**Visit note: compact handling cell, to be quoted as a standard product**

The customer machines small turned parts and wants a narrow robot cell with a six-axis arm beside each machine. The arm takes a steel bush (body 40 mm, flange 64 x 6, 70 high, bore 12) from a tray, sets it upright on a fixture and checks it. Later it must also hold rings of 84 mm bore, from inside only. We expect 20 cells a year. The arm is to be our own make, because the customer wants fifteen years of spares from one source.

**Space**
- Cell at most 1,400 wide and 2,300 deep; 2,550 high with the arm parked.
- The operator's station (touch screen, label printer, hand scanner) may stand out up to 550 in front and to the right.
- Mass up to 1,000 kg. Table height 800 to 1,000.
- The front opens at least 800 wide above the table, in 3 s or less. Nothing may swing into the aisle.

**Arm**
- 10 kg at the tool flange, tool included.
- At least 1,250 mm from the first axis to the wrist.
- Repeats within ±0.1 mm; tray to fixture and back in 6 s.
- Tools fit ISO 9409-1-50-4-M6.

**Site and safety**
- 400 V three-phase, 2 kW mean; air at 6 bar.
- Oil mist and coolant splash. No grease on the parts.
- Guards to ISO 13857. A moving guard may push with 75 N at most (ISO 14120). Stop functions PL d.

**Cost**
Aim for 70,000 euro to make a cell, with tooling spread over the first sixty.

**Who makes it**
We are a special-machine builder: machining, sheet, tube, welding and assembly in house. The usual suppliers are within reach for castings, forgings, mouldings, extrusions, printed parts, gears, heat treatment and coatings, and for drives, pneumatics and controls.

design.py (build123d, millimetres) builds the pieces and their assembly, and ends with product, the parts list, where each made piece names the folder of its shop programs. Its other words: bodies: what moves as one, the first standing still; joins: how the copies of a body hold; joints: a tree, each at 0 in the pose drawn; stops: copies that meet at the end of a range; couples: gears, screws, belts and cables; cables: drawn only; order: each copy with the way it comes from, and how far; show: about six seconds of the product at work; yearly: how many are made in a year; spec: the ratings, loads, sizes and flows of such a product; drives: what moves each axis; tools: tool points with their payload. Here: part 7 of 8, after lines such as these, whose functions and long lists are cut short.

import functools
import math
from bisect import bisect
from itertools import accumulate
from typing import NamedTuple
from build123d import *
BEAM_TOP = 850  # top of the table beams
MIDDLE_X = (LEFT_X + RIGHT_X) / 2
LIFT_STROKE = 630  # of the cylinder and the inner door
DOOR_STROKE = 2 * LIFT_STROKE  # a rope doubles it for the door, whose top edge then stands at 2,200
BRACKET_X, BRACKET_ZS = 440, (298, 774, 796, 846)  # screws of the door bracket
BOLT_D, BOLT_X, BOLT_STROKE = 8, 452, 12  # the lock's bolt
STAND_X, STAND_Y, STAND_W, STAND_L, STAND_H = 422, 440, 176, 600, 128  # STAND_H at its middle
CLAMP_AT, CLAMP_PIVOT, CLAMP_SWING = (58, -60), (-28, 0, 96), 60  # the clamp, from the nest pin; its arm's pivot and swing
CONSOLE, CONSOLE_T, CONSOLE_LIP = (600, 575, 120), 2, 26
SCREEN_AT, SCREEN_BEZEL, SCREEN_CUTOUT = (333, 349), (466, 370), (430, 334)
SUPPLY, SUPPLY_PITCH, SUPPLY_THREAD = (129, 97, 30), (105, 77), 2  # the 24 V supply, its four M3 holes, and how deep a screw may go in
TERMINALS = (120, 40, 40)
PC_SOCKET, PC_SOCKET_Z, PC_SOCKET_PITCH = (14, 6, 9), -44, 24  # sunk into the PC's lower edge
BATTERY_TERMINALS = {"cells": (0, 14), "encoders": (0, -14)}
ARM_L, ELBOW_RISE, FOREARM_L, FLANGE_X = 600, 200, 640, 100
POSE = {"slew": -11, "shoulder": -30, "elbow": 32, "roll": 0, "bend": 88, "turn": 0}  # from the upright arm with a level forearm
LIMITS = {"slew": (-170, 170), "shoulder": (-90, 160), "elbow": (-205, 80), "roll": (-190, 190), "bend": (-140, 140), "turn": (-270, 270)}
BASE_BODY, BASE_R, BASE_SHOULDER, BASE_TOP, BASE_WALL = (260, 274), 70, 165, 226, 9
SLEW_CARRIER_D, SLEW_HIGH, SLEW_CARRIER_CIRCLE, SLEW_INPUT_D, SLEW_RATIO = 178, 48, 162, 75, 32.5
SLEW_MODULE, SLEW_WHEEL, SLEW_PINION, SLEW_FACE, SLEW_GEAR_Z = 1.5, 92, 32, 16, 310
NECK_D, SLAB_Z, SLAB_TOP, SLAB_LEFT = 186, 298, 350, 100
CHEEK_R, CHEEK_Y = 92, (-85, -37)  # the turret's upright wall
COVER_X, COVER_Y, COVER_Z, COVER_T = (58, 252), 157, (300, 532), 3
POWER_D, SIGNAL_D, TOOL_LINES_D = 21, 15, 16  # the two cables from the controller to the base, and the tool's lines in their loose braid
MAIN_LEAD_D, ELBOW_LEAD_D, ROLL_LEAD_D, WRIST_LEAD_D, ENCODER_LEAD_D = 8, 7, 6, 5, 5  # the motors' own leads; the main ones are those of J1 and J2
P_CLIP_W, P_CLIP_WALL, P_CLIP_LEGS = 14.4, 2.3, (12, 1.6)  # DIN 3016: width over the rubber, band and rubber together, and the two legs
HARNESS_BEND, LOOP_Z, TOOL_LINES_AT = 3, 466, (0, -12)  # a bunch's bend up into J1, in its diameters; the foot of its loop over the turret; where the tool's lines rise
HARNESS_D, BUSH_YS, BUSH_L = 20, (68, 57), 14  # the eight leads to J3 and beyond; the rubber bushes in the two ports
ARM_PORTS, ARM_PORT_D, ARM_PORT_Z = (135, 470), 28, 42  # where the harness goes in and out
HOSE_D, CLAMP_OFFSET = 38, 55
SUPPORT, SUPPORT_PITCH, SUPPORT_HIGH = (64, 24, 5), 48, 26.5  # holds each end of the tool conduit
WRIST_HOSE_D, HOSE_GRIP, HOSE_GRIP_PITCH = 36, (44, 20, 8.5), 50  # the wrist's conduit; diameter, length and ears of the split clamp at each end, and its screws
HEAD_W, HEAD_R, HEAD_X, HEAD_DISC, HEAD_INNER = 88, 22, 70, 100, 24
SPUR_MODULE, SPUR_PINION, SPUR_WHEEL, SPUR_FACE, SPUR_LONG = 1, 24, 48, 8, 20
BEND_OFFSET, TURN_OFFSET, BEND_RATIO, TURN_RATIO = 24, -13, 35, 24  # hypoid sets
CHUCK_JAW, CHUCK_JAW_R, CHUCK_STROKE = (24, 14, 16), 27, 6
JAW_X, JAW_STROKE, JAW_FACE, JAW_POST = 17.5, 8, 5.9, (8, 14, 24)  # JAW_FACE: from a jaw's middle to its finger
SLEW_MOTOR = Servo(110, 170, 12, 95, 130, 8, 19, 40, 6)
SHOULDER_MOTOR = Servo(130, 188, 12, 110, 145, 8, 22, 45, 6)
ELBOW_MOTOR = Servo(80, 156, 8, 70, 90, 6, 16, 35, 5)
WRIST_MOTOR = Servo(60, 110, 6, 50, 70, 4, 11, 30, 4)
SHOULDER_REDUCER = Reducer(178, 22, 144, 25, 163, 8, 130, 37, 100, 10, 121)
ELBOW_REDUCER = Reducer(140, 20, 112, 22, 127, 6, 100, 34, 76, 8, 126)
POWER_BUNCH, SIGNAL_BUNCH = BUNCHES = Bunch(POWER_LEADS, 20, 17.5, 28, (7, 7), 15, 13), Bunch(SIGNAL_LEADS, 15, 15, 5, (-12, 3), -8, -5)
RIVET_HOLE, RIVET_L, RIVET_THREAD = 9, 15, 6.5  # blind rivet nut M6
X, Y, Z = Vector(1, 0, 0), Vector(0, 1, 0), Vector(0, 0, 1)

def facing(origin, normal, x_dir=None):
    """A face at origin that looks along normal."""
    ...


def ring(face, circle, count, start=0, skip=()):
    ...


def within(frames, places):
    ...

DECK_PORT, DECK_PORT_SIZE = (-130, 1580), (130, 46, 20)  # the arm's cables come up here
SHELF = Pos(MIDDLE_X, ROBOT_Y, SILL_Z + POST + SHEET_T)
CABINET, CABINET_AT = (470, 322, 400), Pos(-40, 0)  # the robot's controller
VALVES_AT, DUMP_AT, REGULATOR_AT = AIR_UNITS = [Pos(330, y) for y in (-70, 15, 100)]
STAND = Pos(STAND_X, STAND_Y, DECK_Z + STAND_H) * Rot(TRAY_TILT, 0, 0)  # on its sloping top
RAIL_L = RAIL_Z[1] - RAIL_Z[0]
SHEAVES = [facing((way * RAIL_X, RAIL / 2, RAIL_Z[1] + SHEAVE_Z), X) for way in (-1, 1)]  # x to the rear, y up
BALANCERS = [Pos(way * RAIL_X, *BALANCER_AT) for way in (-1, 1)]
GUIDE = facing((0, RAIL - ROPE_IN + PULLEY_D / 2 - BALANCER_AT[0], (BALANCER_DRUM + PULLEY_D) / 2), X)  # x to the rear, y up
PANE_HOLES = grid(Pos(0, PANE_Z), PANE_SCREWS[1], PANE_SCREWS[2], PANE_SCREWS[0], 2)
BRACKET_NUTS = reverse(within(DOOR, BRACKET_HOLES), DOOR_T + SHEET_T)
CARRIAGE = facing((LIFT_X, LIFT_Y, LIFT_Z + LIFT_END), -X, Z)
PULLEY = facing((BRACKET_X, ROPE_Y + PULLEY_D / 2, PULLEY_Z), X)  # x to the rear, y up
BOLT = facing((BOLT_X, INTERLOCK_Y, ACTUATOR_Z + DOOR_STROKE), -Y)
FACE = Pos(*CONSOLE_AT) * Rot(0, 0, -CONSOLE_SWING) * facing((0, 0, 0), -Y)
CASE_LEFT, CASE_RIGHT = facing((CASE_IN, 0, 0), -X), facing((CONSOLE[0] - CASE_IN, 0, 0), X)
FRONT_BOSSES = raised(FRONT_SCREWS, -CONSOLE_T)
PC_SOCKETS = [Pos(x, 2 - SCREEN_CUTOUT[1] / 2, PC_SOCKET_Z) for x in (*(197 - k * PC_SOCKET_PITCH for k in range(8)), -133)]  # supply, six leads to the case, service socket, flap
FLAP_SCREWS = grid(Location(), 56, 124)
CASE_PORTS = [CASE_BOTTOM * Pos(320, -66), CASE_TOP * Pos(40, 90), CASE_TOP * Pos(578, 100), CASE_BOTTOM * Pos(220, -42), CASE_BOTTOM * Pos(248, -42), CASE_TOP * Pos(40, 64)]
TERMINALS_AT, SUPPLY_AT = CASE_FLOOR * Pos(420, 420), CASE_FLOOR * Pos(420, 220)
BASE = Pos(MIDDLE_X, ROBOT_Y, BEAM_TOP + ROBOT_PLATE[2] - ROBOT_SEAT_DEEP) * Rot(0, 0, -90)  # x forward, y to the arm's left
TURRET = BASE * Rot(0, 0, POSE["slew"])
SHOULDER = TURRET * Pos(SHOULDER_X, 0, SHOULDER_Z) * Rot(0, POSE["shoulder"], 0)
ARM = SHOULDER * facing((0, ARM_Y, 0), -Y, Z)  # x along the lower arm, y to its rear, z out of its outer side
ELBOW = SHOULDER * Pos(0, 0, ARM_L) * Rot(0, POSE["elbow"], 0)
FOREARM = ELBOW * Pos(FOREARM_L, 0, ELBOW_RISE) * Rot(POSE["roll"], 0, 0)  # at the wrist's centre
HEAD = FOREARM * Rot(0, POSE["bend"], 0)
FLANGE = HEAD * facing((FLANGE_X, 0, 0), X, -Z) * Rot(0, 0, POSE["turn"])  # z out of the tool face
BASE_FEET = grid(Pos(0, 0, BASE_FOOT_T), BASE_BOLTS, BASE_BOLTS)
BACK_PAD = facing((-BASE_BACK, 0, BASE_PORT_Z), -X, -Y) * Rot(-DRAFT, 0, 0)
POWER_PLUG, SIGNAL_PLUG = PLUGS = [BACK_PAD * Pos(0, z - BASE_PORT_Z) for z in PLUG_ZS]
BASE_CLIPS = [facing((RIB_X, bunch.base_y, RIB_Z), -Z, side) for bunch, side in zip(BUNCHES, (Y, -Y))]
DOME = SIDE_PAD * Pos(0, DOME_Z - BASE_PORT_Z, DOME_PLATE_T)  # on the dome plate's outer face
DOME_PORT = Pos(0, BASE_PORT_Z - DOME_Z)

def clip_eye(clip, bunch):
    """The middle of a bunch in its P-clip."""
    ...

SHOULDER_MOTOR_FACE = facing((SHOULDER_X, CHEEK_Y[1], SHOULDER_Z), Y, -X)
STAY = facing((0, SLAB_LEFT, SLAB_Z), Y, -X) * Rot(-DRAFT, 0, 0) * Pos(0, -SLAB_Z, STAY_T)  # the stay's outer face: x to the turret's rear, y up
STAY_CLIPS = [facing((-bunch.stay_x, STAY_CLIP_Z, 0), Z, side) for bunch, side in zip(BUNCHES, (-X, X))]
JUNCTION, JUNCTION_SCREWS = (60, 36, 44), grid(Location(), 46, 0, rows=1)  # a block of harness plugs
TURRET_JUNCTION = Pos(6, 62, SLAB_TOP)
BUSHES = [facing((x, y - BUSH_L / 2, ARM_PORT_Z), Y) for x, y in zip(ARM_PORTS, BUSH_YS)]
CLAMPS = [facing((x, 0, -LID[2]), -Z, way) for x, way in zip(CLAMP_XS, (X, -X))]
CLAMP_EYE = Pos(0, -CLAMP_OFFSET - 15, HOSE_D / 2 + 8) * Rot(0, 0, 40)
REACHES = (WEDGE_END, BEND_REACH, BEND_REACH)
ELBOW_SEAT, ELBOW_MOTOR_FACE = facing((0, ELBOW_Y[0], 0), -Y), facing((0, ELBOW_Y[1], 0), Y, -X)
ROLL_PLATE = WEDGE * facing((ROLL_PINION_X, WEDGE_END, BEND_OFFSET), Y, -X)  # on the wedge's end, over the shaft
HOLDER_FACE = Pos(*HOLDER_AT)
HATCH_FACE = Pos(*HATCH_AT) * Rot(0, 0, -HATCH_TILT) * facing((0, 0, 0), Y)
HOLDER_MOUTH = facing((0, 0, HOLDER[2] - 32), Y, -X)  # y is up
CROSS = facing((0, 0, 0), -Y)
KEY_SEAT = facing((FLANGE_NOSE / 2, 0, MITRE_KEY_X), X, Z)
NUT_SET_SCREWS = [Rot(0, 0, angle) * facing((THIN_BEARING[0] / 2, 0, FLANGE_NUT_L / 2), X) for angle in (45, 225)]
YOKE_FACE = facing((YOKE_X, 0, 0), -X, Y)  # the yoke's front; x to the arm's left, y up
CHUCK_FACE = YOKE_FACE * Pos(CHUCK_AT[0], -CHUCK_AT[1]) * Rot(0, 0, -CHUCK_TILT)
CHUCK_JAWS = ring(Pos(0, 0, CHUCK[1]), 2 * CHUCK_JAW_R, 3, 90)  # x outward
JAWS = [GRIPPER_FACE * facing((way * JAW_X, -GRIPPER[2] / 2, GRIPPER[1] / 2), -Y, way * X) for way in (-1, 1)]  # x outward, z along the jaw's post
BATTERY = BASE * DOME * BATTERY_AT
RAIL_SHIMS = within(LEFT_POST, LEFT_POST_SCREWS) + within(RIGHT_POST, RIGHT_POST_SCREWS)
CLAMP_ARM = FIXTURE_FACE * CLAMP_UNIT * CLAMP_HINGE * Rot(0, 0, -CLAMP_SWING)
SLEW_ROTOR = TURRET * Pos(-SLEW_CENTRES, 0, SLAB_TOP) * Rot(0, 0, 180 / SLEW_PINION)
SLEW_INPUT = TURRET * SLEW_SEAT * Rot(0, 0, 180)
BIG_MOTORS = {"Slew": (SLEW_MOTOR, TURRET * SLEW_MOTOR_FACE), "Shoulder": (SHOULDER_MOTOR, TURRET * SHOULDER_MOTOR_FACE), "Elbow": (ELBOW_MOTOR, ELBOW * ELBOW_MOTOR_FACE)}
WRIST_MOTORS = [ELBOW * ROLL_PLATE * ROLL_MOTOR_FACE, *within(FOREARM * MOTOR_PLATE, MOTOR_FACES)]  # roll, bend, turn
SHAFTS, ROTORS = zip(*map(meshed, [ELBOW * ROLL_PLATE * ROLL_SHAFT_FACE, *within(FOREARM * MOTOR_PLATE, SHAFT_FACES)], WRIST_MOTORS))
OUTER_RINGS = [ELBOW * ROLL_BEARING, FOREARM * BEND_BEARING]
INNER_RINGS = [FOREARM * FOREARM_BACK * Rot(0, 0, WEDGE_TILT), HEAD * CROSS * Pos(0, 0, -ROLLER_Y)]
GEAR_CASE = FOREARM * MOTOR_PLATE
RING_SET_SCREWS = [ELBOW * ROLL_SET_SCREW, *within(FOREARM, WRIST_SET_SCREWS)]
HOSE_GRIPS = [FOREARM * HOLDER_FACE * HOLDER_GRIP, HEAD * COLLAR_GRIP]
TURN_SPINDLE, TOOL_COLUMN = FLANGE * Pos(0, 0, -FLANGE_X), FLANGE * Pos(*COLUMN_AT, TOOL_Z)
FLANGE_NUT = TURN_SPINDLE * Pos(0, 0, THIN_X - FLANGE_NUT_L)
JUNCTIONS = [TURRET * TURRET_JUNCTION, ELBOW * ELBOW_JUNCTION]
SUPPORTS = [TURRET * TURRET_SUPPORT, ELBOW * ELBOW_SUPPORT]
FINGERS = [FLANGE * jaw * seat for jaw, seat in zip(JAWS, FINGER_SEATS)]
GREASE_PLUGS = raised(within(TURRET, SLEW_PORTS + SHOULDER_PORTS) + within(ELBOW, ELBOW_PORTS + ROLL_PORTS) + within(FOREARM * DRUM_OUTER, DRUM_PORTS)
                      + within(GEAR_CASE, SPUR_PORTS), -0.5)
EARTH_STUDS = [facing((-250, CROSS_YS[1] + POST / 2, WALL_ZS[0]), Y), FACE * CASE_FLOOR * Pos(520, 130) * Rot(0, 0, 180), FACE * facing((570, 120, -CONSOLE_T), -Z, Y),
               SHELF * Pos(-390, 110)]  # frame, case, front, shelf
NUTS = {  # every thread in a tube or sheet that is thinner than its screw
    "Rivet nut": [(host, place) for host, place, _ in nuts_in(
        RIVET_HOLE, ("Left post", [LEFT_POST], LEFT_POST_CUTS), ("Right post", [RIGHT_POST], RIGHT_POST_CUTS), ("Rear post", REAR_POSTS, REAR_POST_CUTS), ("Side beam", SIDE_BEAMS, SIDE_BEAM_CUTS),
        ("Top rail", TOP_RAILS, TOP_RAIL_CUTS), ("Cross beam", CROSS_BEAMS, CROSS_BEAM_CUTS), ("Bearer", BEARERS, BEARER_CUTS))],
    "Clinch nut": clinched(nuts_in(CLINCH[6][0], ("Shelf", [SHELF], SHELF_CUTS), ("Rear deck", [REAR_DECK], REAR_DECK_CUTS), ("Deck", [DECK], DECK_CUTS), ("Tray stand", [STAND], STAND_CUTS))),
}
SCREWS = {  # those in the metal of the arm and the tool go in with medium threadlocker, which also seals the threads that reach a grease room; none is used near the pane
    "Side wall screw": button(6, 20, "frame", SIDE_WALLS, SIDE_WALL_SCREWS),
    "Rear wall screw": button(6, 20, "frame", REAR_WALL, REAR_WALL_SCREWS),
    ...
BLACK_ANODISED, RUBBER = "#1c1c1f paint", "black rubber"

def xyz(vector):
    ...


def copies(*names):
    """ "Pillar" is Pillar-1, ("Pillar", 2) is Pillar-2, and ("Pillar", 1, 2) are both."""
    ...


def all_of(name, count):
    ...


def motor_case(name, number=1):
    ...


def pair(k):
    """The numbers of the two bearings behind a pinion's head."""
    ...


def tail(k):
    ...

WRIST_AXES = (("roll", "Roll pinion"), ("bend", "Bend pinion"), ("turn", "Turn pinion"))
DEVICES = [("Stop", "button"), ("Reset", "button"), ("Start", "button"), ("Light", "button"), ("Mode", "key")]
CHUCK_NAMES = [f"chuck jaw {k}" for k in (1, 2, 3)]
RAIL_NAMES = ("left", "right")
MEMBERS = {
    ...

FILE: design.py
    "right jaw": ["Jaw", "Finger"],
    "left jaw": [("Jaw", 2), ("Finger", 2)],
    **{f"{axis} shaft": [pinion, ("Front bearing inner", *pair(k)), ("Pinion nut", k), ("Spur wheel", k), *tail(k), ("Tail washer", k), ("Wheel screw", k)]
       for k, (axis, pinion) in enumerate(WRIST_AXES, 1)},
    **{f"{axis} rotor": [("Wrist rotor", k), ("Motor pinion", k), ("Pinion washer", k), ("Pinion screw", k)] for k, (axis, *_) in enumerate(WRIST_AXES, 1)},
}
BODIES = {body: copies(*names, *(all_of(name, len(row.heads)) for name, row in SCREWS.items() if row.body == body)) for body, names in MEMBERS.items()}


def joined(how, piece, *others):
    return [[a, b, how] for a in copies(piece) for b in copies(*others)]


POSTS = ["Left post", "Right post", ("Middle post", 1), ("Middle post", 2), ("Rear post", 1), ("Rear post", 2)]
# Welds are MIG fillets, but for the four earth studs, which are shot on before the coat. Bearing rings, seals and pins are drawn at their nominal size;
# the interference of their fits lies in their tolerances (k5, m6)
# The flat faces of the six grease rooms and the forearm's hatch are closed with liquid flange sealant; the J4 pipe is bonded with retaining compound.
JOINS = [
    *([f"{name}-{k}", host, "crimp" if name == "Rivet nut" else "press"] for name, rows in NUTS.items() for k, (host, _) in enumerate(rows, 1)),
    *(join for k, host in enumerate([("Cross beam", 2), "Console case", "Console front", "Shelf"], 1) for join in joined("weld", ("Earth stud", k), host)),
    *joined("press", "Deck", ("Fixture dowel", 1, 2)), *joined("press", "Lower arm", ("Harness bush", 1, 2)),
    *joined("weld", ("Front beam", 1, 2), "Left post", "Right post"), *joined("weld", "Upright", ("Front beam", 2), "Top rail"),
    *joined("weld", "Foot tube", "Left post", "Foot plate"), *joined("weld", ("Foot tube", 2), "Right post", ("Foot plate", 2)),
    *joined("weld", ("Front beam", 1), ("Side beam", 1)), *joined("weld", ("Front beam", 2), ("Side beam", 5)), *joined("weld", "Right post", ("Side beam", 3, 7), ("Top rail", 3)),
    *joined("weld", ("Middle post", 1), ("Side beam", 1, 2, 5, 6), ("Top rail", 1, 2)), *joined("weld", ("Middle post", 2), ("Side beam", 3, 4, 7, 8), ("Top rail", 3, 4)),
    *joined("weld", ("Rear post", 1), ("Side beam", 2, 6), ("Top rail", 2), ("Cross beam", 5), ("Foot plate", 3)),
    *joined("weld", ("Rear post", 2), ("Side beam", 4, 8), ("Top rail", 4), ("Cross beam", 5), ("Foot plate", 4)),
    *joined("weld", ("Cross beam", 1, 2), ("Side beam", 2, 4)), *joined("weld", ("Cross beam", 3, 4), ("Side beam", 6, 8), "Robot plate"),
    *joined("weld", ("Bearer", 1, 2), ("Side beam", 5, 7)), *joined("weld", "Trough", "Front beam", "Cross beam"), *joined("weld", "Tray stand", "Deck"),
    *(join for k, tube_end in enumerate(POSTS + [("Foot tube", 1), ("Foot tube", 2)] * 2, 1) for join in joined("press", ("Post plug", k), tube_end)),
    *joined("press", "Upright plug", "Upright"), *joined("press", "Bridge", ("Pillar", 1, 2), "Nest pin"), *joined("rests", "Bin feet", "Bench"),
    *(join for k in (1, 2) for join in joined("press", ("Door rail", k), ("Door buffer", k), ("Top buffer", k))),
    *joined("press", "Console handle", "Touch pen", "Handle plug"), *joined("glue", "Console front", "Console gasket"),
    *joined("weld", "Console case", all_of("Front boss", 4)),
    *joined("press", "Robot plate", ("Base dowel", 1, 2), "Port bush"),
    *(join for k, axis in enumerate(("Slew", "Shoulder", "Elbow"), 1) for join in joined("press", f"{axis} reducer carrier", ("Hub dowel", k))),
    *joined("press", "Slew wheel", "Slew reducer input"), *joined("press", "Slew seal", "Turret"),
    *(join for k, (_, pinion) in enumerate(WRIST_AXES, 1) for join in joined("press", pinion, ("Front bearing inner", *pair(k)))),
    *joined("press", "Wrist arm", "Bend seal"), *joined("press", "Roll cover", "Pipe seal"), *joined("press", "Forearm", "Seal track"), *joined("glue", "Forearm", "Roll pipe"),
    *joined("press", "Roll ring", "Roll seal"), *joined("press", "Wrist arm", ("Wrist dowel", 1, 2)), *joined("press", "Retainer", "Turn seal"), *joined("press", "Wrist head", "Nose seal"),
    *joined("press", "Elbow housing", ("Roll dowel", 1, 2)), *joined("press", "Gear case", ("Gear case dowel", 1, 2), ("Shank seal", 3, 4)),
    *(join for k in (1, 2) for join in joined("press", ("Lock ring", k + 1), ("Shank seal", k))),
    *joined("press", "Conduit holder", ("Cap insert", 1, 2)), *joined("press", "Head collar", ("Cap insert", 3, 4)),
    *joined("press", "Bend hub", ("Cross bearing outer", 1, 2)), *joined("press", "Mitre driver", ("Cross bearing inner", 1, 2), "Turn ring"),
    *joined("press", "Flange", "Mitre ring", "Flange bearing inner", "Tool dowel"), *joined("press", "Tool plate", ("Tool dowel", 2, 3, 4)),
]


def way(frame, axis=Z):
    return xyz((frame * Pos(axis)).position - frame.position)


def hinge(name, on, moves, frame, axis=Z):
    limits = {"range": [end - POSE[name] for end in LIMITS[name]]} if name in LIMITS else {}
    return {"name": name, "type": "hinge", "on": on, "moves": moves, "at": xyz(frame.position), "axis": way(frame, axis), **limits}


def couple(follows, drive, ratio, follower, driver, bought=False):
    return {"follows": follows, "drive": drive, "ratio": ratio, "between": copies(follower, driver), **({"unit": True} if bought else {})}


WRIST_CARRIERS = ("elbow", "forearm", "forearm")
# The ranges are the arm's own. In this cell the controller's safe zones keep it off the walls and the deck, which it could reach.
JOINTS = [
    {"name": "inner door", "type": "slide", "on": "frame", "moves": "inner door", "at": xyz(CARRIAGE.position), "axis": [0, 0, 1], "range": [0, LIFT_STROKE]},
    {"name": "door", "type": "slide", "on": "frame", "moves": "door", "at": xyz(BRACKET_NUTS[0].position), "axis": [0, 0, 1], "range": [0, DOOR_STROKE]},
    hinge("pulley", "inner door", "pulley", PULLEY),
    *(hinge(f"{side} sheave", "frame", f"{side} sheave", sheave) for side, sheave in zip(RAIL_NAMES, SHEAVES)),
    *(hinge(f"{side} guide", "frame", f"{side} guide", balancer * GUIDE) for side, balancer in zip(RAIL_NAMES, BALANCERS)),
    {"name": "door lock", "type": "slide", "on": "frame", "moves": "door lock", "at": xyz(BOLT.position), "axis": way(BOLT), "range": [0, BOLT_STROKE]},
    hinge("slew", "frame", "turret", TURRET), hinge("shoulder", "turret", "lower arm", SHOULDER, Y), hinge("elbow", "lower arm", "elbow", ELBOW, Y),
    hinge("roll", "elbow", "forearm", FOREARM, X), hinge("bend", "forearm", "head", HEAD, Y), hinge("turn", "head", "flange", FLANGE),
    hinge("slew input", "turret", "slew input", SLEW_INPUT), hinge("slew rotor", "turret", "slew rotor", SLEW_ROTOR),
    hinge("shoulder rotor", "turret", "shoulder rotor", TURRET * SHOULDER_MOTOR_FACE), hinge("elbow rotor", "elbow", "elbow rotor", ELBOW * ELBOW_MOTOR_FACE),
    hinge("cross shaft", "head", "cross shaft", HEAD * CROSS),
    *(hinge(f"{axis} shaft", on, f"{axis} shaft", shaft) for (axis, *_), on, shaft in zip(WRIST_AXES, WRIST_CARRIERS, SHAFTS)),
    *(hinge(f"{axis} rotor", on, f"{axis} rotor", rotor, -Z) for (axis, *_), on, rotor in zip(WRIST_AXES, WRIST_CARRIERS, ROTORS)),
    *({"name": name, "type": "slide", "on": "flange", "moves": name, "at": xyz((FLANGE * jaw).position), "axis": way(FLANGE * jaw, -X), "range": [0, JAW_STROKE]}
      for name, jaw in zip(("right jaw", "left jaw"), JAWS)),
    *({"name": name, "type": "slide", "on": "flange", "moves": name, "at": xyz(jaw.position), "axis": way(jaw, X), "range": [0, CHUCK_STROKE]}
      for name, jaw in zip(CHUCK_NAMES, within(FLANGE * CHUCK_FACE, CHUCK_JAWS))),
    {**hinge("clamp", "frame", "clamp", CLAMP_ARM), "range": [0, CLAMP_SWING]},
]
COUPLES = [
    # the balancers pull the door up, and the rope holds it back: it runs from the door's foot round the inner door's pulley to the apron
    {"follows": "door", "drive": "inner door", "ratio": DOOR_STROKE / LIFT_STROKE, "cable": True},
    couple("slew input", "slew", -SLEW_RATIO, "Slew reducer input", "Slew reducer carrier", True),
    couple("slew rotor", "slew input", -SLEW_WHEEL / SLEW_PINION, "Slew pinion", "Slew wheel"),
    couple("shoulder rotor", "shoulder", SHOULDER_REDUCER.ratio, "Shoulder reducer input", "Shoulder reducer carrier", True),
    couple("elbow rotor", "elbow", -ELBOW_REDUCER.ratio, "Elbow reducer input", "Elbow reducer carrier", True),
    couple("roll shaft", "roll", BEND_RATIO, "Roll pinion", ("Hypoid ring", 1), True),
    couple("bend shaft", "bend", BEND_RATIO, "Bend pinion", ("Hypoid ring", 2), True),
    couple("cross shaft", "turn", -1, "Mitre driver", "Mitre ring", True),
    couple("turn shaft", "cross shaft", TURN_RATIO, "Turn pinion", "Turn ring", True),  # it also turns with the bend
    *(couple(f"{axis} rotor", f"{axis} shaft", -SPUR_WHEEL / SPUR_PINION, ("Motor pinion", k), ("Spur wheel", k)) for k, (axis, *_) in enumerate(WRIST_AXES, 1)),
]


def drive(joint, fixed, moving, rated, peak, speed, **more):
    return {"joint": joint, "by": copies(fixed, moving), "rated": rated, "peak": peak, "speed": speed, **more}

DRIVES = [  # the motor's torque times the ratio, less 18% in a cycloidal train and 25 to 30% in a hypoid one, and no more than the reducer bears
    drive("slew", "Slew stator", "Slew rotor", 290, 860, 230, brake=True),
    drive("shoulder", "Shoulder stator", "Shoulder rotor", 560, 1500, 225, brake=True),
    drive("elbow", "Elbow stator", "Elbow rotor", 235, 610, 230, brake=True),
    drive("roll", ("Wrist stator", 1), ("Wrist rotor", 1), 33, 100, 430, brake=True),
    drive("bend", ("Wrist stator", 2), ("Wrist rotor", 2), 33, 100, 430, brake=True),
    drive("turn", ("Wrist stator", 3), ("Wrist rotor", 3), 21, 63, 630, brake=True, **{"with": "bend"}),
    # It lifts at 1 bar and lowers at 1.8. The balancers pull 100 N on the door's 69, and the rope takes the other 31: the closing edge, at 500 mm/s, pushes no more than that,
    # under the 75 N of ISO 14120, with 0.9 J. Without air, the rope's two strands leave 18 N over the inner door's 44, which the piston's seals hold.
    # The piston lifts with 49 N, and the balancers' 100 on the door count twice here, as the rope doubles its way: 249 against 44 + 2 x 69 = 182 of weight.
    # The 67 left over are what the inner door's edge can push with.
    drive("inner door", "Lift barrel", "Lift carriage", 49 + 2 * 100, 49 + 2 * 100, 250),
    drive("door lock", "Door switch", "Lock bolt", 8, 8, 100),
    drive("clamp", "Fixture clamp", "Clamp arm", 6, 6, 200),  # 295 N on a crank of 20, before the toggle
    *(drive(name, "Chuck", ("Chuck jaw", k), 200, 300, 60) for k, name in enumerate(CHUCK_NAMES, 1)),  # at 4 and 6 bar; one piston moves all three
    drive("right jaw", "Gripper", ("Jaw", 1), 70, 105, 100), drive("left jaw", "Gripper", ("Jaw", 2), 70, 105, 100),  # at 4 and 6 bar; one piston moves both jaws
]

# ============================================================================ the product: order of assembly


def put(direction, travel, *names):
    return {"put": [copy for name in names for copy in ([name] if name[0] == "@" else copies(name))], "from": xyz(direction), "travel": travel}


def first(*names):
    return {"put": copies(*names)}


def onto(frame, travel, *names):
    """Comes down the frame's z; with a negative travel, up it."""
    return put(way(frame, Z if travel > 0 else -Z), abs(travel), *names)


def push_in(name, places, travel, numbers=None):
    """One step for each way that these copies go in."""
    ways = {}
    for k in numbers or range(1, len(places) + 1):
        ways.setdefault(tuple(way(places[k - 1])), []).append(k)
    return [put(direction, travel, (name, *ks)) for direction, ks in ways.items()]


def fasten(name, sunk=5, numbers=None):
    return push_in(name, SCREWS[name].heads, SCREWS[name].length + sunk, numbers)


def set_nuts(name, *hosts):
    places = [place for _, place in NUTS[name]]
    return [step for host in hosts for step in push_in(name, places, RIVET_L + 3, [k for k, (copy, _) in enumerate(NUTS[name], 1) if copy.startswith(host)])]


def plug_ports(*numbers):
    return push_in("Grease plug", GREASE_PLUGS, 12, numbers)


def earth(k):
    return [onto(EARTH_STUDS[k - 1], 15, (name, k)) for name in ("Earth stud", "Earth terminal", "Earth nut")]


def group(name, *steps):
    return {"group": name, "steps": list(steps)}


def motor_group(title, frame, name, number, gear, *more):
    return group(title, first(*motor_case(name, number), (f"{name} rotor", number)), onto(frame, -60, gear), *more)


def bearing(name, *numbers):
    return (f"{name} bearing inner", *numbers), (f"{name} bearing outer", *numbers)


FRAME_ORDER = [
    first("Right post"), put(-X, 20, ("Front beam", 1, 2)), put(-X, 20, "Left post"), put(Z, 20, "Upright"), put(-Z, 20, ("Foot tube", 1, 2)),
    put(Y, 20, ("Side beam", 1, 3, 5, 7), ("Top rail", 1, 3)), put(Y, 20, ("Middle post", 1, 2)), put(Y, 20, ("Side beam", 2, 4, 6, 8), ("Top rail", 2, 4)),
    put(Z, 100, ("Cross beam", 1, 2)), put(Z, 100, ("Cross beam", 3, 4)), put(Y, 20, ("Rear post", 1, 2)), put(Y, 100, ("Cross beam", 5)),
    put(Z, 20, ("Bearer", 1, 2), "Robot plate"), put(-Z, 20, all_of("Foot plate", 4), "Trough"), *earth(1), put(Z, 20, ("Base dowel", 1, 2)),
    *set_nuts("Rivet nut", "Left post", "Right post", "Rear post", "Side beam", "Top rail", "Cross beam", "Bearer"),
    put(Z, 25, all_of("Post plug", 6), "Upright plug"), put(-Y, 25, ("Post plug", 7, 8)), put(Y, 25, ("Post plug", 9, 10)),
    *(step for k in range(1, 5) for step in (group(f"foot {k}", first(("Foot stud", k), ("Foot pad", k)), put(Z, 60, ("Foot nut", k))), put(-Z, 40, f"@foot {k}"))),
    group("shelf", first("Shelf"), *earth(4), *set_nuts("Clinch nut", "Shelf")), put(Z, 20, "@shelf"),
    *fasten("Shelf screw"), put(Y, 700, "Controller"), *fasten("Controller screw"), put(Z, 20, "Valve block", "Dump valve", "Air regulator"), *fasten("Air unit screw"),
    group("rear deck", first("Rear deck"), *set_nuts("Clinch nut", "Rear deck"), put(Z, 10, "Edge trim")), put(Z, 40, "@rear deck"), *fasten("Rear deck screw"), put(Z, 20, "Bench"), *fasten("Bench screw"),
    group("stand", first("Tray stand"), *set_nuts("Clinch nut", "Tray stand")),
    group("deck", first("Deck"), *set_nuts("Clinch nut", "Deck"), put(Z, 20, "@stand"), put(Z, 10, ("Fixture dowel", 1, 2))), put(Z, 20, "@deck"), *fasten("Deck screw", STAND_H),
    group("fixture", first("Fixture plate"), put(Z, 20, ("Pillar", 1, 2)), *fasten("Pillar screw"), put(Z, 20, "Fixture clamp", "Clamp arm"), *fasten("Clamp unit screw"),
          put(Z, 60, "Bridge"), put(Z, 30, "Nest pin")),
    put(Z, 25, "@fixture"), *fasten("Fixture screw"), onto(STAND, 20, ("Tray bar", 1, 2)), onto(STAND, 20, "Tray"), *fasten("Tray screw"),
]


def pinion_order(k):
    """A pinion's unit is built on the bench and clamped in its bore; then its wheel goes on."""
    (axis, pinion), shaft, reach = WRIST_AXES[k - 1], SHAFTS[k - 1], REACHES[k - 1]
    seal = [onto(shaft, -reach, ("Shank seal", k - 1))] if k > 1 else []
    return [onto(shaft, -reach, ("Shim", k)),
            group(f"{axis} pinion", first(pinion), *(onto(shaft, -reach, *bearing("Front", n)) for n in pair(k)), onto(shaft, -reach, ("Pinion nut", k))),
            onto(shaft, -reach, f"@{axis} pinion"), onto(shaft, -reach, ("Lock ring", k)), onto(RING_SET_SCREWS[k - 1], 16, ("Ring set screw", k)), *seal]


def wheel_order(k):
    shaft = SHAFTS[k - 1]
    floating = [onto(shaft, -15, ("Tail spacer", k - 1)), onto(shaft, -15, *bearing("Rear", k - 1))] if k > 1 else []
    return [onto(shaft, -40, ("Spur wheel", k)), *floating, onto(shaft, -10, ("Tail washer", k)), *fasten("Wheel screw", numbers=[k])]


def motor_order(k):
    title, rotor = f"{WRIST_AXES[k - 1][0]} motor", ROTORS[k - 1]
    return [motor_group(title, rotor, "Wrist", k, ("Motor pinion", k), onto(rotor, -10, ("Pinion washer", k)), *fasten("Pinion screw", numbers=[k])), onto(rotor, 45, f"@{title}")]


HEAD_ORDER = [
    first("Wrist head"), onto(FLANGE, 50, "Nose seal"),
    group("spindle", first("Flange"), group("retainer", first("Retainer"), onto(FLANGE, 15, "Turn seal")), onto(FLANGE, -70, "@retainer"), onto(FLANGE, -60, *bearing("Flange", 1)),
          onto(FLANGE, -50, "Flange nut"), *push_in("Nut set screw", within(FLANGE_NUT, NUT_SET_SCREWS), 8),
          onto(FLANGE, -40, "Mitre shim"), onto(TURN_SPINDLE * KEY_SEAT, 8, "Mitre key"), onto(FLANGE, -40, "Mitre ring"), onto(FLANGE, 15, "Tool dowel")),
    onto(FLANGE, 60, "@spindle"), *fasten("Retainer screw"),
    group("hub", first("Bend hub"), onto(HEAD * CROSS, -20, *bearing("Cross", 1)), group("cross shaft", first("Mitre driver"), onto(HEAD * CROSS, 50, "Cross shim")),
          onto(HEAD * CROSS, -50, "@cross shaft"), onto(HEAD * CROSS, 35, "Cone spacer"), onto(HEAD * CROSS, 30, *bearing("Cross", 2)), onto(HEAD * CROSS, 15, ("Cross shim", 2)),
          onto(HEAD * CROSS, 15, "Turn ring"), onto(HEAD * CROSS, 10, "End washer"), *fasten("Cross shaft screw")),
    onto(HEAD * CROSS, 30, "@hub"), *fasten("Bend hub screw"),
    group("collar", first("Head collar"), put(way(HOSE_GRIPS[1], Y), 10, ("Cap insert", 3, 4))), onto(FLANGE, -40, "@collar"), *fasten("Collar screw"),
    {**first(("Conduit cap", 2)), "path": [way(HOSE_GRIPS[1], Y * 5), way(HOSE_GRIPS[1], Z * -40)]}, *fasten("Collar cap screw"),
]
WRIST_ORDER = [
    first("Wrist arm"), onto(OUTER_RINGS[1], 30, *bearing("Roller", 2)), *fasten("Bend bearing screw"), onto(OUTER_RINGS[1], 15, "Bend seal"),
    group("head", *HEAD_ORDER), onto(OUTER_RINGS[1], 55, "@head"), onto(INNER_RINGS[1], 45, ("Ring shim", 2)), onto(INNER_RINGS[1], 45, ("Hypoid ring", 2)), *fasten("Bend gear screw"),
    *pinion_order(2), *pinion_order(3), onto(GEAR_CASE, -15, ("Wrist dowel", 1, 2)),
    group("gear case", first("Gear case"), onto(GEAR_CASE, 10, ("Shank seal", 3, 4)), onto(GEAR_CASE, -10, ("Gear case dowel", 1, 2))), onto(GEAR_CASE, -55, "@gear case"), *wheel_order(3), *wheel_order(2),
    onto(GEAR_CASE, -25, "Motor plate"), *fasten("Gear case screw"), *motor_order(2), *motor_order(3), *fasten("Wrist motor screw"),
    onto(INNER_RINGS[1], 10, "Drum O-ring"), onto(INNER_RINGS[1], 10, "Drum cap"), *fasten("Drum cap screw"), *plug_ports(9, 10, 11, 12), put(way(FOREARM, X), 80, "Drum guard"), *fasten("Guard screw"),
]
ELBOW_ORDER = [
    first("Elbow housing"), *plug_ports(5, 6, 7, 8), onto(ELBOW * ELBOW_SEAT, 30, "Elbow reducer case", "Elbow reducer carrier"), *fasten("Elbow case screw"), onto(ARM, 12, ("Hub dowel", 3)),
    motor_group("elbow motor", BIG_MOTORS["Elbow"][1], "Elbow", 1, "Elbow reducer input", *fasten("Elbow input screw", 10)),
    onto(BIG_MOTORS["Elbow"][1], 170, "@elbow motor"), *fasten("Elbow motor screw"),
    onto(BIG_MOTORS["Elbow"][1], 170, "Elbow cover"), *fasten("Elbow cover screw"), onto(JUNCTIONS[1], 10, ("Junction", 2)), *fasten("Elbow junction screw"),
    onto(SUPPORTS[1], 10, ("Conduit support", 2)), *fasten("Elbow support screw"), onto(OUTER_RINGS[0], 20, *bearing("Roller", 1)), *fasten("Roll bearing screw"),
    group("roll ring", first("Roll ring"), onto(OUTER_RINGS[0], -25, "Roll seal")), onto(OUTER_RINGS[0], 10, "@roll ring"), *fasten("Roll ring screw"),
    group("forearm", first("Forearm"), onto(INNER_RINGS[0], 30, "Seal track"), onto(INNER_RINGS[0], 30, "Roll pipe")), onto(OUTER_RINGS[0], 170, "@forearm"),
    onto(INNER_RINGS[0], 150, "Ring shim"), onto(INNER_RINGS[0], 150, "Hypoid ring"), *fasten("Roll gear screw"), *pinion_order(1), *wheel_order(1),
    onto(ELBOW * ROLL_PLATE, 12, ("Roll dowel", 1, 2)), group("roll drive", first("Roll plate"), *motor_order(1), *fasten("Roll motor screw")), onto(ELBOW * ROLL_PLATE, 40, "@roll drive"), *fasten("Roll plate screw"),
    onto(INNER_RINGS[0], 15, "Roll cover O-ring"), group("roll cover", first("Roll cover"), onto(INNER_RINGS[0], 15, "Pipe seal")), onto(INNER_RINGS[0], 20, "@roll cover"), *fasten("Roll cover screw"),
    group("wrist", *WRIST_ORDER), onto(SHAFTS[1], 120, "@wrist"), *fasten("Wrist arm screw", 140), *fasten("Forearm screw", 110),
    group("holder", first("Conduit holder"), onto(FOREARM, 10, ("Cap insert", 1, 2))), onto(FOREARM, 10, "@holder"), *fasten("Holder screw"), onto(FOREARM, 25, "Conduit cap"), *fasten("Holder cap screw"),
    onto(FOREARM * HATCH_FACE, 10, "Forearm hatch"), *fasten("Hatch screw"),  # once the two motors are plugged in through it
]
TOOL_ORDER = [
    group("adapter", first("Tool adapter"), onto(FLANGE, 20, all_of("Adapter insert", 4))), onto(FLANGE, 15, "@adapter"), onto(FLANGE, 20, all_of("Adapter washer", 4)), *fasten("Adapter screw"),
    onto(FLANGE, 10, "Pilot ring"), group("tool plate", first("Tool plate"), onto(FLANGE, -12, ("Tool dowel", 2)), onto(FLANGE, 12, ("Tool dowel", 3, 4), "Tool column"), *fasten("Column screw")),
    onto(FLANGE, 10, "@tool plate"), *fasten("Tool plate screw", 150), put(way(FLANGE, Y), 40, "Line scanner"), *fasten("Scanner screw"),
    group("yoke", first("Gripper yoke"), onto(FLANGE * YOKE_FACE, 10, "Chuck", "Chuck pusher", all_of("Chuck jaw", 3)),
          onto(FLANGE * YOKE_FACE, 10, "Gripper", ("Jaw", 1, 2)), onto(FLANGE * YOKE_FACE, 10, "Camera"),
          *fasten("Gripper screw"), *fasten("Camera screw"), put(way(FINGERS[0], X), 10, "Finger"), *fasten("Right finger screw"), put(way(FINGERS[1], X), 10, ("Finger", 2)), *fasten("Left finger screw")),
    onto(FLANGE, 200, "@yoke"), *fasten("Yoke screw"),
]
ARM_ORDER = [
    first("Base"), put(-Z, 40, "Power clip", "Signal clip"), *fasten("Base clip screw"),
    onto(BASE * BACK_PAD, 25, "Base connector", "Signal connector"), *fasten("Connector screw"), onto(BASE * DOME, 10, "Dome plate"), *fasten("Dome plate screw"),
    onto(BATTERY, 10, "Cell box", all_of("Spacer", 4)), *fasten("Cell box screw"), onto(BATTERY, 10, "Battery board"), *fasten("Battery board screw"), onto(BATTERY, 30, "Dome"), *fasten("Dome screw"),
    group("slew reducer", first("Slew reducer case", "Slew reducer carrier", "Slew reducer input"), put(-Z, 145, "Slew pipe"), *fasten("Slew pipe screw"), put(Z, 50, "Slew wheel"), put(Z, 12, "Hub dowel")),
    put(Z, 25, "@slew reducer"), *fasten("Slew case screw"), put(Z, 90, "Turret"), *fasten("Turret screw"), put(Z, 20, "Slew seal"), *plug_ports(1, 2, 3, 4),
    motor_group("slew motor", SLEW_ROTOR, "Slew", 1, "Slew pinion", put(-Z, 10, "Slew washer"), *fasten("Slew pinion screw")), put(Z, 55, "@slew motor"), *fasten("Slew motor screw"),
    put(Z, 20, "Eye bolt", "Junction"), *fasten("Turret junction screw"), onto(SUPPORTS[0], 10, "Conduit support"), *fasten("Turret support screw"),
    onto(TURRET * STAY, 10, "Harness stay"), *fasten("Stay screw"), onto(TURRET * STAY, 10, ("Power clip", 2), ("Signal clip", 2)), *fasten("Stay clip screw"),
    onto(ARM, 30, "Shoulder reducer case", "Shoulder reducer carrier"), *fasten("Shoulder case screw"), onto(ARM, 12, ("Hub dowel", 2)),
    motor_group("shoulder motor", BIG_MOTORS["Shoulder"][1], "Shoulder", 1, "Shoulder reducer input", *fasten("Shoulder input screw", 10)),
    onto(ARM, -75, "@shoulder motor"), *fasten("Shoulder motor screw"),
    {"put": ["Shoulder cover-1"], "path": [way(TURRET, X * 6), way(TURRET, Y * 200)]}, *fasten("Shoulder cover screw"), *fasten("Cover post screw", COVER_Y - CHEEK_Y[1]),
    group("lower arm", first("Lower arm"), *push_in("Harness bush", within(ARM, BUSHES), 25), onto(ARM, -10, "Arm lid"), *fasten("Lid screw"), onto(ARM, -10, ("Conduit clamp", 1, 2)), *fasten("Conduit clamp screw"),
          {**first(("Conduit band", 1, 2)), "in_place": "tied"}),
    onto(ARM, 60, "@lower arm"), *fasten("Shoulder hub screw", 70), group("upper arm", *ELBOW_ORDER), onto(ARM, -30, "@upper arm"), *fasten("Elbow hub screw", 45), *TOOL_ORDER,
]
CONSOLE_ORDER = [
    group("case", first("Console case"), *earth(2), *push_in("Front boss", within(FACE, FRONT_BOSSES), 15),
          onto(FACE, 10, "Terminal strip", "Power supply"), *fasten("Supply screw"),
          put(Z, 10, "Monitor", "Monitor screen"), put(Z, 10, "Scanner dock", "Hand scanner"), put(-Z, 10, "Printer"), onto(FACE * CASE_LEFT, 10, "Enabling grip", "Card reader"), *fasten("Unit screw"),
          onto(FACE * CASE_RIGHT, 10, "Console handle"), *fasten("Handle screw"), put(-Z, 35, "Touch pen"), put(Z, 15, "Handle plug"),
          put(-Z, 10, "Conduit grommet", ("Grommet", 3, 4)), put(Z, 10, ("Grommet", 1, 2, 5))),
    put(X, 10, "Console hanger"), *fasten("Hanger screw"), onto(FACE, 30, "@case"), *fasten("Case screw"),
    group("front", first("Console front"), *earth(3), onto(FACE, -30, "Console gasket"),
          onto(FACE, 65, "Panel PC", "Panel frame", "Panel screen"), *fasten("Panel screw"), onto(FACE, 30, "Flap frame", "Flap lid"), *fasten("Flap screw"),
          onto(FACE, -10, all_of("Flap nut", len(FLAP_SCREWS))),
          *(step for name, front in DEVICES for step in (onto(FACE, 20, f"{name} collar", f"{name} {front}"), onto(FACE, -20, f"{name} contacts"))),
          onto(FACE, 30, "Service socket"), onto(FACE, -20, "Service socket back")),
    onto(FACE, 70, "@front"), *fasten("Front screw"),  # once its leads are plugged in
    put(-Y, 10, "Stack light foot", "Green lamp", "Amber lamp", "Red lamp", "Stack light cap"), *fasten("Lamp screw"), put(-Y, 10, ("Conduit clip", 1, 2)), *fasten("Clip screw"),
    {**first("Conduit tie"), "in_place": "tied"},
]
ORDER = [
    *FRAME_ORDER, group("arm", *ARM_ORDER), put(Z, 1500, "@arm"),
    *({"put": [f"Base screw-{k}"], "path": [xyz(Z * 55), way(BASE, X * math.copysign(120, foot.position.X))]} for k, foot in enumerate(BASE_FEET, 1)), put(-Z, 30, "Port bush"),
    put(Y, 300, "Rear wall"), *fasten("Rear wall screw"), put(-Y, 10, "Rear duct"), *fasten("Duct screw"), put(Y, 10, all_of("Duct nut", 4)), {**first("Bin", "Bin feet"), "path": [xyz(Z * 10), xyz(X * -60)]},
    put(-X, 10, "Lift barrel", "Lift carriage"), *fasten("Lift screw"), put(Z, 100, "Apron"), *fasten("Apron screw"), put(-X, 10, "Guard scanner"), *fasten("Guard scanner screw"),
    *(group(f"{side} rail", first(("Door rail", k)), put(-Z, 200, ("Hammer nut", *pair(k + 1))), put(Y, 20, ("Balancer", k), ("Guide roller", k)), *fasten("Balancer screw", numbers=pair(k)))
      for k, side in enumerate(RAIL_NAMES, 1)),
    put(-Y, 50, all_of("Rail shim", len(RAIL_SHIMS))), *(put(-Y, 250, f"@{side} rail") for side in RAIL_NAMES), *fasten("Rail screw", 20),
    put(-Z, 70, ("Door buffer", 1, 2)), put(-Z, 10, ("Rail cap", 1, 2)), *fasten("Rail cap screw"),
    put(Z, RAIL_L, all_of("Slider", 4)), put(Z, 30, ("Rope terminal", 1, 2)), put(Z, 40, ("Top buffer", 1, 2)),
    put(Z, 80, ("Hammer nut", 1, 2)), put(-X, 10, "Door switch", "Lock bolt"), *fasten("Door switch screw"),
    put(Z, 10, ("Pulley head", 1, 2)), *fasten("Pulley head screw"), put(Z, 50, ("Sheave", 1, 2), ("Sheave hub", 1, 2)), *fasten("Sheave screw"),
    group("inner door", first("Inner door"), put(Y, 10, "Pulley holder", "Pulley"), *fasten("Pulley screw")), put(-Y, 100, "@inner door"), *fasten("Inner door screw", 60), *fasten("Carriage screw"),
    group("door", first("Door"), put(Y, 10, "Pane"), *fasten("Pane screw"), put(Y, 15, all_of("Pane sleeve", len(PANE_HOLES))), put(Y, 15, ("Pane strip", 1, 2)),
          put(Y, 10, all_of("Pane nut", len(PANE_HOLES))), group("bracket", first("Door bracket"), put(Y, 10, "Door actuator"), *fasten("Actuator screw")), put(Y, 10, "@bracket"),
          *fasten("Bracket screw"), put(Y, 15, "Rope eye"), put(Y, 10, all_of("Bracket nut", len(BRACKET_ZS)))),
    put(-Y, 60, "@door"), put(-Y, 10, "Door strip"), *fasten("Door screw"), put(Z, 10, "Rope stop"),
    put(-X, 40, ("Side wall", 1, 2)), put(X, 40, ("Side wall", 3, 4)), *fasten("Side wall screw"), *CONSOLE_ORDER,
]

# ============================================================================ the product: cables and hoses
# Supply: 3 x 400 V, 6 A with neutral and earth to the controller's inlet, main switch and breaker; air at 6 bar to the regulator's coupling.
#   The site's cord and hose are plugged in through the service opening in the rear wall.
# Earth: from the controller to a stud on the frame and one on the shelf, through the robot cable to the base and each motor, and through the console conduit to a stud on the case and one on the front.
# Air: the regulator feeds the valves of door and fixture clamp through the dump valve, and those of chuck and gripper directly: these two keep their place, so a stop drops no part.
#   Two hoses run from the valve block to each cylinder. Door and clamp are open to exhaust without current: the balanced door then stands, and once it is unlocked a hand moves it.
# DC link 280 V, 30 A peak: the controller's six amplifiers feed the six stators through the power cable, the base connector and the power harness
#   (2.5 mm2 on 40 A contacts to J1 and J2, 18 and 28 A peak; on 16 A contacts 1.5 mm2 to J3, 13 A peak, and 0.75 mm2 to each wrist motor, 5 A peak).
# Brakes 90 V, 1.5 A: from the controller's brake output, two cores in each motor's power lead, on six contacts and two common returns; they close when it drops.
# Encoders 5 V, 1.2 A: from the controller's serial inputs through the screened signal cable, its own connector and the signal harness, six cores each;
#   the cell box keeps their counts through the battery board, 6 V.
# J1: the power and the signal harness have no common jacket. Each is six greased PUR robot leads, rated like the tool's lines for a twist of 360 degrees a metre each way.
#   They are laid untwisted with J1 in mid-range and held only under the base's rib and on the turret's stay, in rubber tape that is wound 1 over each clip's size.
# Cell 24 V, 4 A: from the controller to the dump valve and the valve block, the door's reed switches, the guard lock and the guard scanner, the pressure switch and its own fan,
#   and with the tool's lines through J1, the conduit and J4 to the jaw sensors, the line scanner and the camera.
# Console 24 V, 4.5 A: from the power supply, which takes 230 V and earth through the console conduit; by the terminal strip it feeds the PC, monitor, printer and stack light, 81 W in all.
#   Of the strip's 40 ways, stop, key and enabling switch take 12, the buttons and their lamps 6, the stack light 4, and the supply with its three loads 8. No data line ends on it. The front's loom ends on it in plugs.
# Console 5 V, 0.9 A a port: from the PC's four USB ports to the scanner's dock, the card reader and the service socket, each by a lead of its own; the fourth takes the printer's data.
#   An HDMI lead runs from the PC to the monitor, and its three Ethernet ports take the network, the field bus and the socket under the flap.
# Stop circuit, category 3, PL d: the stop button's two break contacts go to two safety inputs of the controller, each with its own test pulse, beside the controller's own stop button.
#   Two safety outputs hold the two contactors in series and two more the dump valve's two coils, and all four are read back before a start.
#   A stop brakes the six servos under power (category 1); after 0.5 s the contactors open, the brakes drop, and door and clamp are exhausted.
#   The reset input acts on the button's release, so a stuck button starts nothing.
# Guard: the two raised leaves close the front up to 2,200, and the walls are higher. For that height ISO 13857, table 2, asks no distance to a danger below 1,800, and 400 above it;
#   the controller's safe zones keep the arm so far in, and 120 from the slot of 18 between the leaves. The tool works 390 behind the door and below 1,400.
#   The lock's two channels say "shut and locked" to the controller's fence inputs, and only then do the arm and the clamp run by themselves.
#   A safety output draws the bolt once the encoders read standstill; without current it stays locked.
#   The door moves only while the scanner sees the opening clear; the mode key and the enabling switch go to two-channel inputs for setting up.


def lead(d, finish, *legs):
    """A cable through points; each leg is (body, frame, point, ...)."""
    points = [(body, (frame * Pos(*point)).position) for body, frame, *places in legs for point in places]
    ways = [(b - a).normalized() for (_, a), (_, b) in zip(points, points[1:])]
    return {"d": d, "finish": finish, "through": [[body, xyz(point), xyz((a + b).normalized())] for (body, point), a, b in zip(points, ways[:1] + ways, ways + ways[-1:])]}


def motor_leads(body, motor, face, d, power, signal):
    """The power and brake lead and the encoder lead of a motor; power and signal are their legs up to it."""
    ends = ((motor.size / 2 + 10, 0.45 * motor.length), (motor.size / 2 + 4, 0.92 * motor.length))
    return [lead(size, RUBBER, *legs, (body, face, (x + 3, 0, z), (x, 0, z))) for size, legs, (x, z) in zip((d, ENCODER_LEAD_D), (power, signal), ends)]


def arc(place, toward, radius, angle, steps=2):
    """Places along a run that leaves place along its z and bends toward its x or y; with a negative angle, along the run that arrives there."""
    turns = sorted(angle * k / steps for k in range(steps + 1))
    return [place * Pos(toward * radius) * Location((0, 0, 0), Z.cross(toward), turn) * Pos(-toward * radius) for turn in turns]


def slew_leads(bunch, plug, base_clip, stay_clip):
    """From a connector down to the clip in the base, up through the J1 pipe, and in a loop over the turret to the stay's clip and the junction."""
    start, low, high = (plug * Pos(-bunch.base_y, 0, -18)).position, clip_eye(base_clip, bunch), clip_eye(STAY * stay_clip, bunch)
    end = Vector(bunch.junction_x, TURRET_JUNCTION.position.Y + JUNCTION[1] / 2, SLAB_TOP + JUNCTION[2] / 2)
    fall = low - X * P_CLIP_W / 2 - start
    radius, angle = fall.length**2 / 4 / -fall.Z, 2 * fall.get_angle(X)
    in_base = [*arc(facing(start, X), -Y, radius, angle)[:-1], *arc(facing(start + fall, X), Y, radius, -angle), *arc(facing(low + X * P_CLIP_W / 2, X), Y, HARNESS_BEND * bunch.d, 90),
               facing((*bunch.in_pipe, BASE_TOP - 13), Z, Y)]
    on_turret = [facing((*bunch.in_pipe, SLAB_TOP + 15), Z, Y), *arc(facing((bunch.stay_x, bunch.in_pipe[1], LOOP_Z), Z, Y), X, (high.Y - bunch.in_pipe[1]) / 2, 180, 4),
                 facing(high, -Z, -Y), *arc(facing(end, -Y, Z), X, high.Y - end.Y, -90)]
    run = [*(("frame", BASE * place) for place in in_base), *(("turret", TURRET * place) for place in on_turret)]
    return [{"d": d, "finish": RUBBER, "through": [[body, xyz(ring(place, bunch.d - d, 1, turn)[0].position), way(place)] for body, place in run]} for d, turn in bunch.leads]


def wire(d, *points):
    return lead(d, RUBBER, ("frame", FACE, *points))


def door_wire(d, *points):
    """From a device on the console's front to the loom that runs into the case."""
    return lead(d, RUBBER, ("frame", FACE, *points, LOOM))


def pc_socket(k):
    """A lead's first points, out of one of the PC's sockets."""
    return [(Pos(*SCREEN_AT) * PC_SOCKETS[k] * Pos(0, y)).position for y in (PC_SOCKET[1], -12)]


def data_lead(k, d, finish, *points):
    """From a socket of the PC, with slack for drawing the front off, and on through the case."""
    floor, mouth = pc_socket(k)
    sag, z = min(14 + 6 * k, 36), PC_SOCKET_Z - 5 * k
    door = [floor, mouth, (mouth.X + sag - 2, mouth.Y - sag - 4, z), (PC_SIDE - sag + 2, mouth.Y - sag - 4, z), (PC_SIDE, mouth.Y, z), (PC_SIDE, 200, z)]
    return lead(d, finish, ("frame", FACE, *door, (PC_SIDE - 6, 310, z - 28), *points))


def terminal(x, side):
    """A wire's last points at the terminal strip, from above or below."""
    return [(TERMINALS_AT * Pos(x, side * (TERMINALS[1] / 2 + out), TERMINALS[2] / 2)).position for out in (30, 0)]


CELL, HOSE_BLUE, CONDUIT_GREY, EARTH_GREEN = Location(), "#2a56b0 plastic", "#5e5c58 plastic", "#8fb81e plastic"
CABINET_FACE, VALVE_FACE, REAR_PORT = SHELF * CABINET_AT, SHELF * VALVES_AT, Pos(MIDDLE_X + DECK_PORT[0], DECK_PORT[1], BEAM_TOP)
BUTTON_BACK, PORT, SUPPLY_END = -CONSOLE_T - 44.5, CASE_PORTS[0].position, SUPPLY_AT.position.X + SUPPLY[0] / 2
LOOM, PC_SIDE, DUMP_FACE = (562, 76, -56), SCREEN_AT[0] + SCREEN_CUTOUT[0] / 2 + 8, SHELF * DUMP_AT
SUPPORT_EYES = [support * Pos(0, 0, SUPPORT_HIGH) for support in SUPPORTS]
TOOL_COUPLING = (*TOOL_LINES_AT, -70)


def through_roll(y, z):
    """From the elbow's junction through the J4 pipe into the forearm."""
    return (("elbow", ELBOW, (-89, y - 18, 100 + z / 2), (-125 + z, y - 12, 135), (-112 + z, y, ELBOW_RISE - 14 + z), (-55, y, ELBOW_RISE + z), (60, y, ELBOW_RISE + z)),
            ("forearm", FOREARM, (-530, y, z), (-490, y - 4, z)))


CABLES = [
    *(lead(d, RUBBER, ("frame", CABINET_FACE, (x, CABINET[1] / 2, 200), (x, 222, 230), (x, 240, 360)), ("frame", REAR_PORT, (port, 0, -70), (port, 0, 20)),
           ("frame", BASE * plug, (bend, -rise, 84), (47, 0, 62))) for d, x, port, plug, bend, rise in ((POWER_D, -124, -36, POWER_PLUG, 134, 30), (SIGNAL_D, -70, 14, SIGNAL_PLUG, 96, 16))),
    lead(4, EARTH_GREEN, ("frame", CABINET_FACE, (-170, CABINET[1] / 2, 40), (-172, 220, 24)), ("frame", EARTH_STUDS[0], (56, 0, 14), (34, 0, 3), (17.8, 0, 3))),
    lead(4, EARTH_GREEN, ("frame", CABINET_FACE, (-CABINET[0] / 2, 120, 40), (-264, 118, 32)), ("frame", EARTH_STUDS[3], (56, 0, 12), (34, 0, 3), (17.8, 0, 3))),
    *(cable for run in zip(BUNCHES, PLUGS, BASE_CLIPS, STAY_CLIPS) for cable in slew_leads(*run)),
    lead(3, RUBBER, ("frame", BATTERY, (0, 36, 12), (0, 28, 11), (0, BATTERY_TERMINALS["cells"][1] + 4, 11))),
    lead(4, RUBBER, ("frame", BATTERY, (0, BATTERY_TERMINALS["encoders"][1] - 4, 11), (0, -40, 12)), ("frame", BASE * DOME * DOME_PORT, (0, 0, 1), (0, 0, -45)), ("frame", BASE * SIGNAL_PLUG, (30, 0, -50), (30, 0, -18))),
    *motor_leads("turret", SLEW_MOTOR, BIG_MOTORS["Slew"][1], MAIN_LEAD_D, [("turret", TURRET, (-12, 70, 378), (-50, 92, 400), (-86, 92, 424))], [("turret", TURRET, (-12, 56, 386), (-40, 76, 440), (-84, 80, 502))]),
    *motor_leads("turret", SHOULDER_MOTOR, BIG_MOTORS["Shoulder"][1], MAIN_LEAD_D, [("turret", TURRET, (24, 56, 380), (44, 52, 408), (52, 48, 444))], [("turret", TURRET, (24, 72, 380), (46, 100, 410), (56, 134, 446))]),
    lead(HARNESS_D, RUBBER, ("turret", TURRET, (16, 44, 370), (31, 10, 367), (26, -70, 367), (25, -120, 364), (25, -166, 343), (20, -210, 346), (8, -250, 380), (-6, -279, 446)),
         ("lower arm", ARM, (128, 136, 135), (ARM_PORTS[0], 122, 62)), ("lower arm", ARM * BUSHES[0], (0, 0, 20), (0, 0, 7), (0, 0, -6)), ("lower arm", ARM, (176, 2, 46), (300, -8, 50), (426, -4, 42)),
         ("lower arm", ARM * BUSHES[1], (0, 0, -6), (0, 0, 7), (0, 0, 20)), ("lower arm", ARM, (492, 108, 62), (542, 120, 94), (670, 130, 118)),
         ("elbow", ELBOW, (-130, -196, 25), (-135, -140, 52), (-105, -80, 84), (-72, -36, 90))),
    *motor_leads("elbow", ELBOW_MOTOR, BIG_MOTORS["Elbow"][1], ELBOW_LEAD_D, [("elbow", ELBOW, (-76, -18, 72), (-80, -8, 36), (-72, 14, 4))], [("elbow", ELBOW, (-66, -6, 72), (-62, 8, 44), (-64, 56, 24), (-66, 92, 4))]),

    *motor_leads("elbow", WRIST_MOTOR, WRIST_MOTORS[0], ROLL_LEAD_D, [("elbow", ELBOW, (-89, -6, 96), (-104, 26, 98), (-84, 62, 98), (-40, 84, 96)), ("elbow", WRIST_MOTORS[0], (62, 0, 46))],
                 [("elbow", ELBOW, (-89, -8, 86), (-108, 26, 86), (-88, 68, 86), (-40, 104, 78)), ("elbow", WRIST_MOTORS[0], (58, 0, 98))]),
    *(cable for face, side in zip(WRIST_MOTORS[1:], (1, -1)) for cable in
      motor_leads("forearm", WRIST_MOTOR, face, WRIST_LEAD_D, [*through_roll(4, 13 * side), ("forearm", face, (60, 4 * side, 110), (56, 0, 58))], [*through_roll(-5, 13 * side), ("forearm", face, (46, 0, 125))])),

    # the tool's air and signals: up through the robot plate and the hollow J1, in a hanging loop to the lower arm (920 long, where J2 at 160 takes 740), then through J4 and round the wrist
    lead(12, HOSE_BLUE, ("frame", VALVE_FACE, (0, 0, 60), (0, 0, 300), (-70, 10, 430), (-240, 46, 466)), ("frame", BASE, TOOL_COUPLING)),
    lead(8, RUBBER, ("frame", CABINET_FACE, (CABINET[0] / 2, 40, 340), (CABINET[0] / 2 + 50, 36, 390), (CABINET[0] / 2, 24, 446), (110, 6, 456)), ("frame", BASE, TOOL_COUPLING)),
    lead(TOOL_LINES_D, RUBBER, ("frame", BASE, TOOL_COUPLING, *((*TOOL_LINES_AT, z) for z in (0, 200, 300))),
         ("turret", TURRET, (*TOOL_LINES_AT, 365), (-2, -36, 432), (-10, -92, 424), (-40, -126, 360)), ("turret", SUPPORT_EYES[0], (-44, 0, 0), (-12, 0, 0))),
    lead(HOSE_D - 4, RUBBER, ("turret", SUPPORT_EYES[0], (-12, 0, 0), (40, 0, 0)), ("turret", TURRET, (-262, -76, 288), (-304, -118, 186), (-262, -200, 140), (-196, -244, 212), (-150, -200, 346), (-66, -112, 446)),
         ("lower arm", ARM * CLAMPS[0] * CLAMP_EYE, (-60, 0, 0))),
    lead(HOSE_D - 4, CONDUIT_GREY, ("lower arm", ARM * CLAMPS[0] * CLAMP_EYE, (-60, 0, 0), (0, 0, 0)), ("lower arm", ARM * CLAMPS[1] * CLAMP_EYE, (0, 0, 0)),
         ("lower arm", ARM, (378, -88, -66)), ("elbow", ELBOW, (14, -10, -122), (-88, 24, -84), (-114, 30, -6)), ("elbow", SUPPORT_EYES[1], (-36, 0, 0), (12, 0, 0))),
    lead(TOOL_LINES_D, RUBBER, ("elbow", SUPPORT_EYES[1], (12, 0, 0), (24, 0, 0)), ("elbow", ELBOW, (-104, 26, 156), (-106, 10, ELBOW_RISE - 10), (-62, 0, ELBOW_RISE), (60, 0, ELBOW_RISE)),
         ("forearm", FOREARM, (-500, 0, 0), (-430, 10, 14), (-370, 16, 34)), ("forearm", FOREARM * HOLDER_FACE, (0, 2, -12), (0, 0, 24)), ("forearm", FOREARM * HOLDER_FACE * HOLDER_MOUTH, (0, 0, 6))),
    lead(WRIST_HOSE_D, "#2c2c2f plastic", ("forearm", FOREARM * HOLDER_FACE * HOLDER_MOUTH, (0, 0, 6)), ("forearm", HOSE_GRIPS[0], (0, 0, 0), (0, 0, HOSE_GRIP[1])),
         ("forearm", FOREARM, (-319, 103, 110), (-289, 124, 85), (-235, 132, 66), (-101, 126, 56), (19, 165, 45)),  # 740 between its clamps; the slack lies in a loop beside J5
         ("head", HEAD, (-61, 149, 73), (-81, 97, 101), (-85, 44, 92), (-68, 5, 55), (-36, -4, 17), (-4, 0, 0), (HEAD_INNER - 4, 0, 0))),
    *(lead(4, "#c9594f plastic", ("head", HEAD, (HEAD_INNER - 4, -8, -k)), ("flange", FLANGE, (k - 3, -8, 0), (k - 3, -9, 44), (k - 14, -18, 80), (k - 12, -22, 112)),
           ("flange", FLANGE * CHUCK_FACE, (8, 46, 26 - 2 * k), (8, 40, 26 - 2 * k))) for k in (-2, 2)),
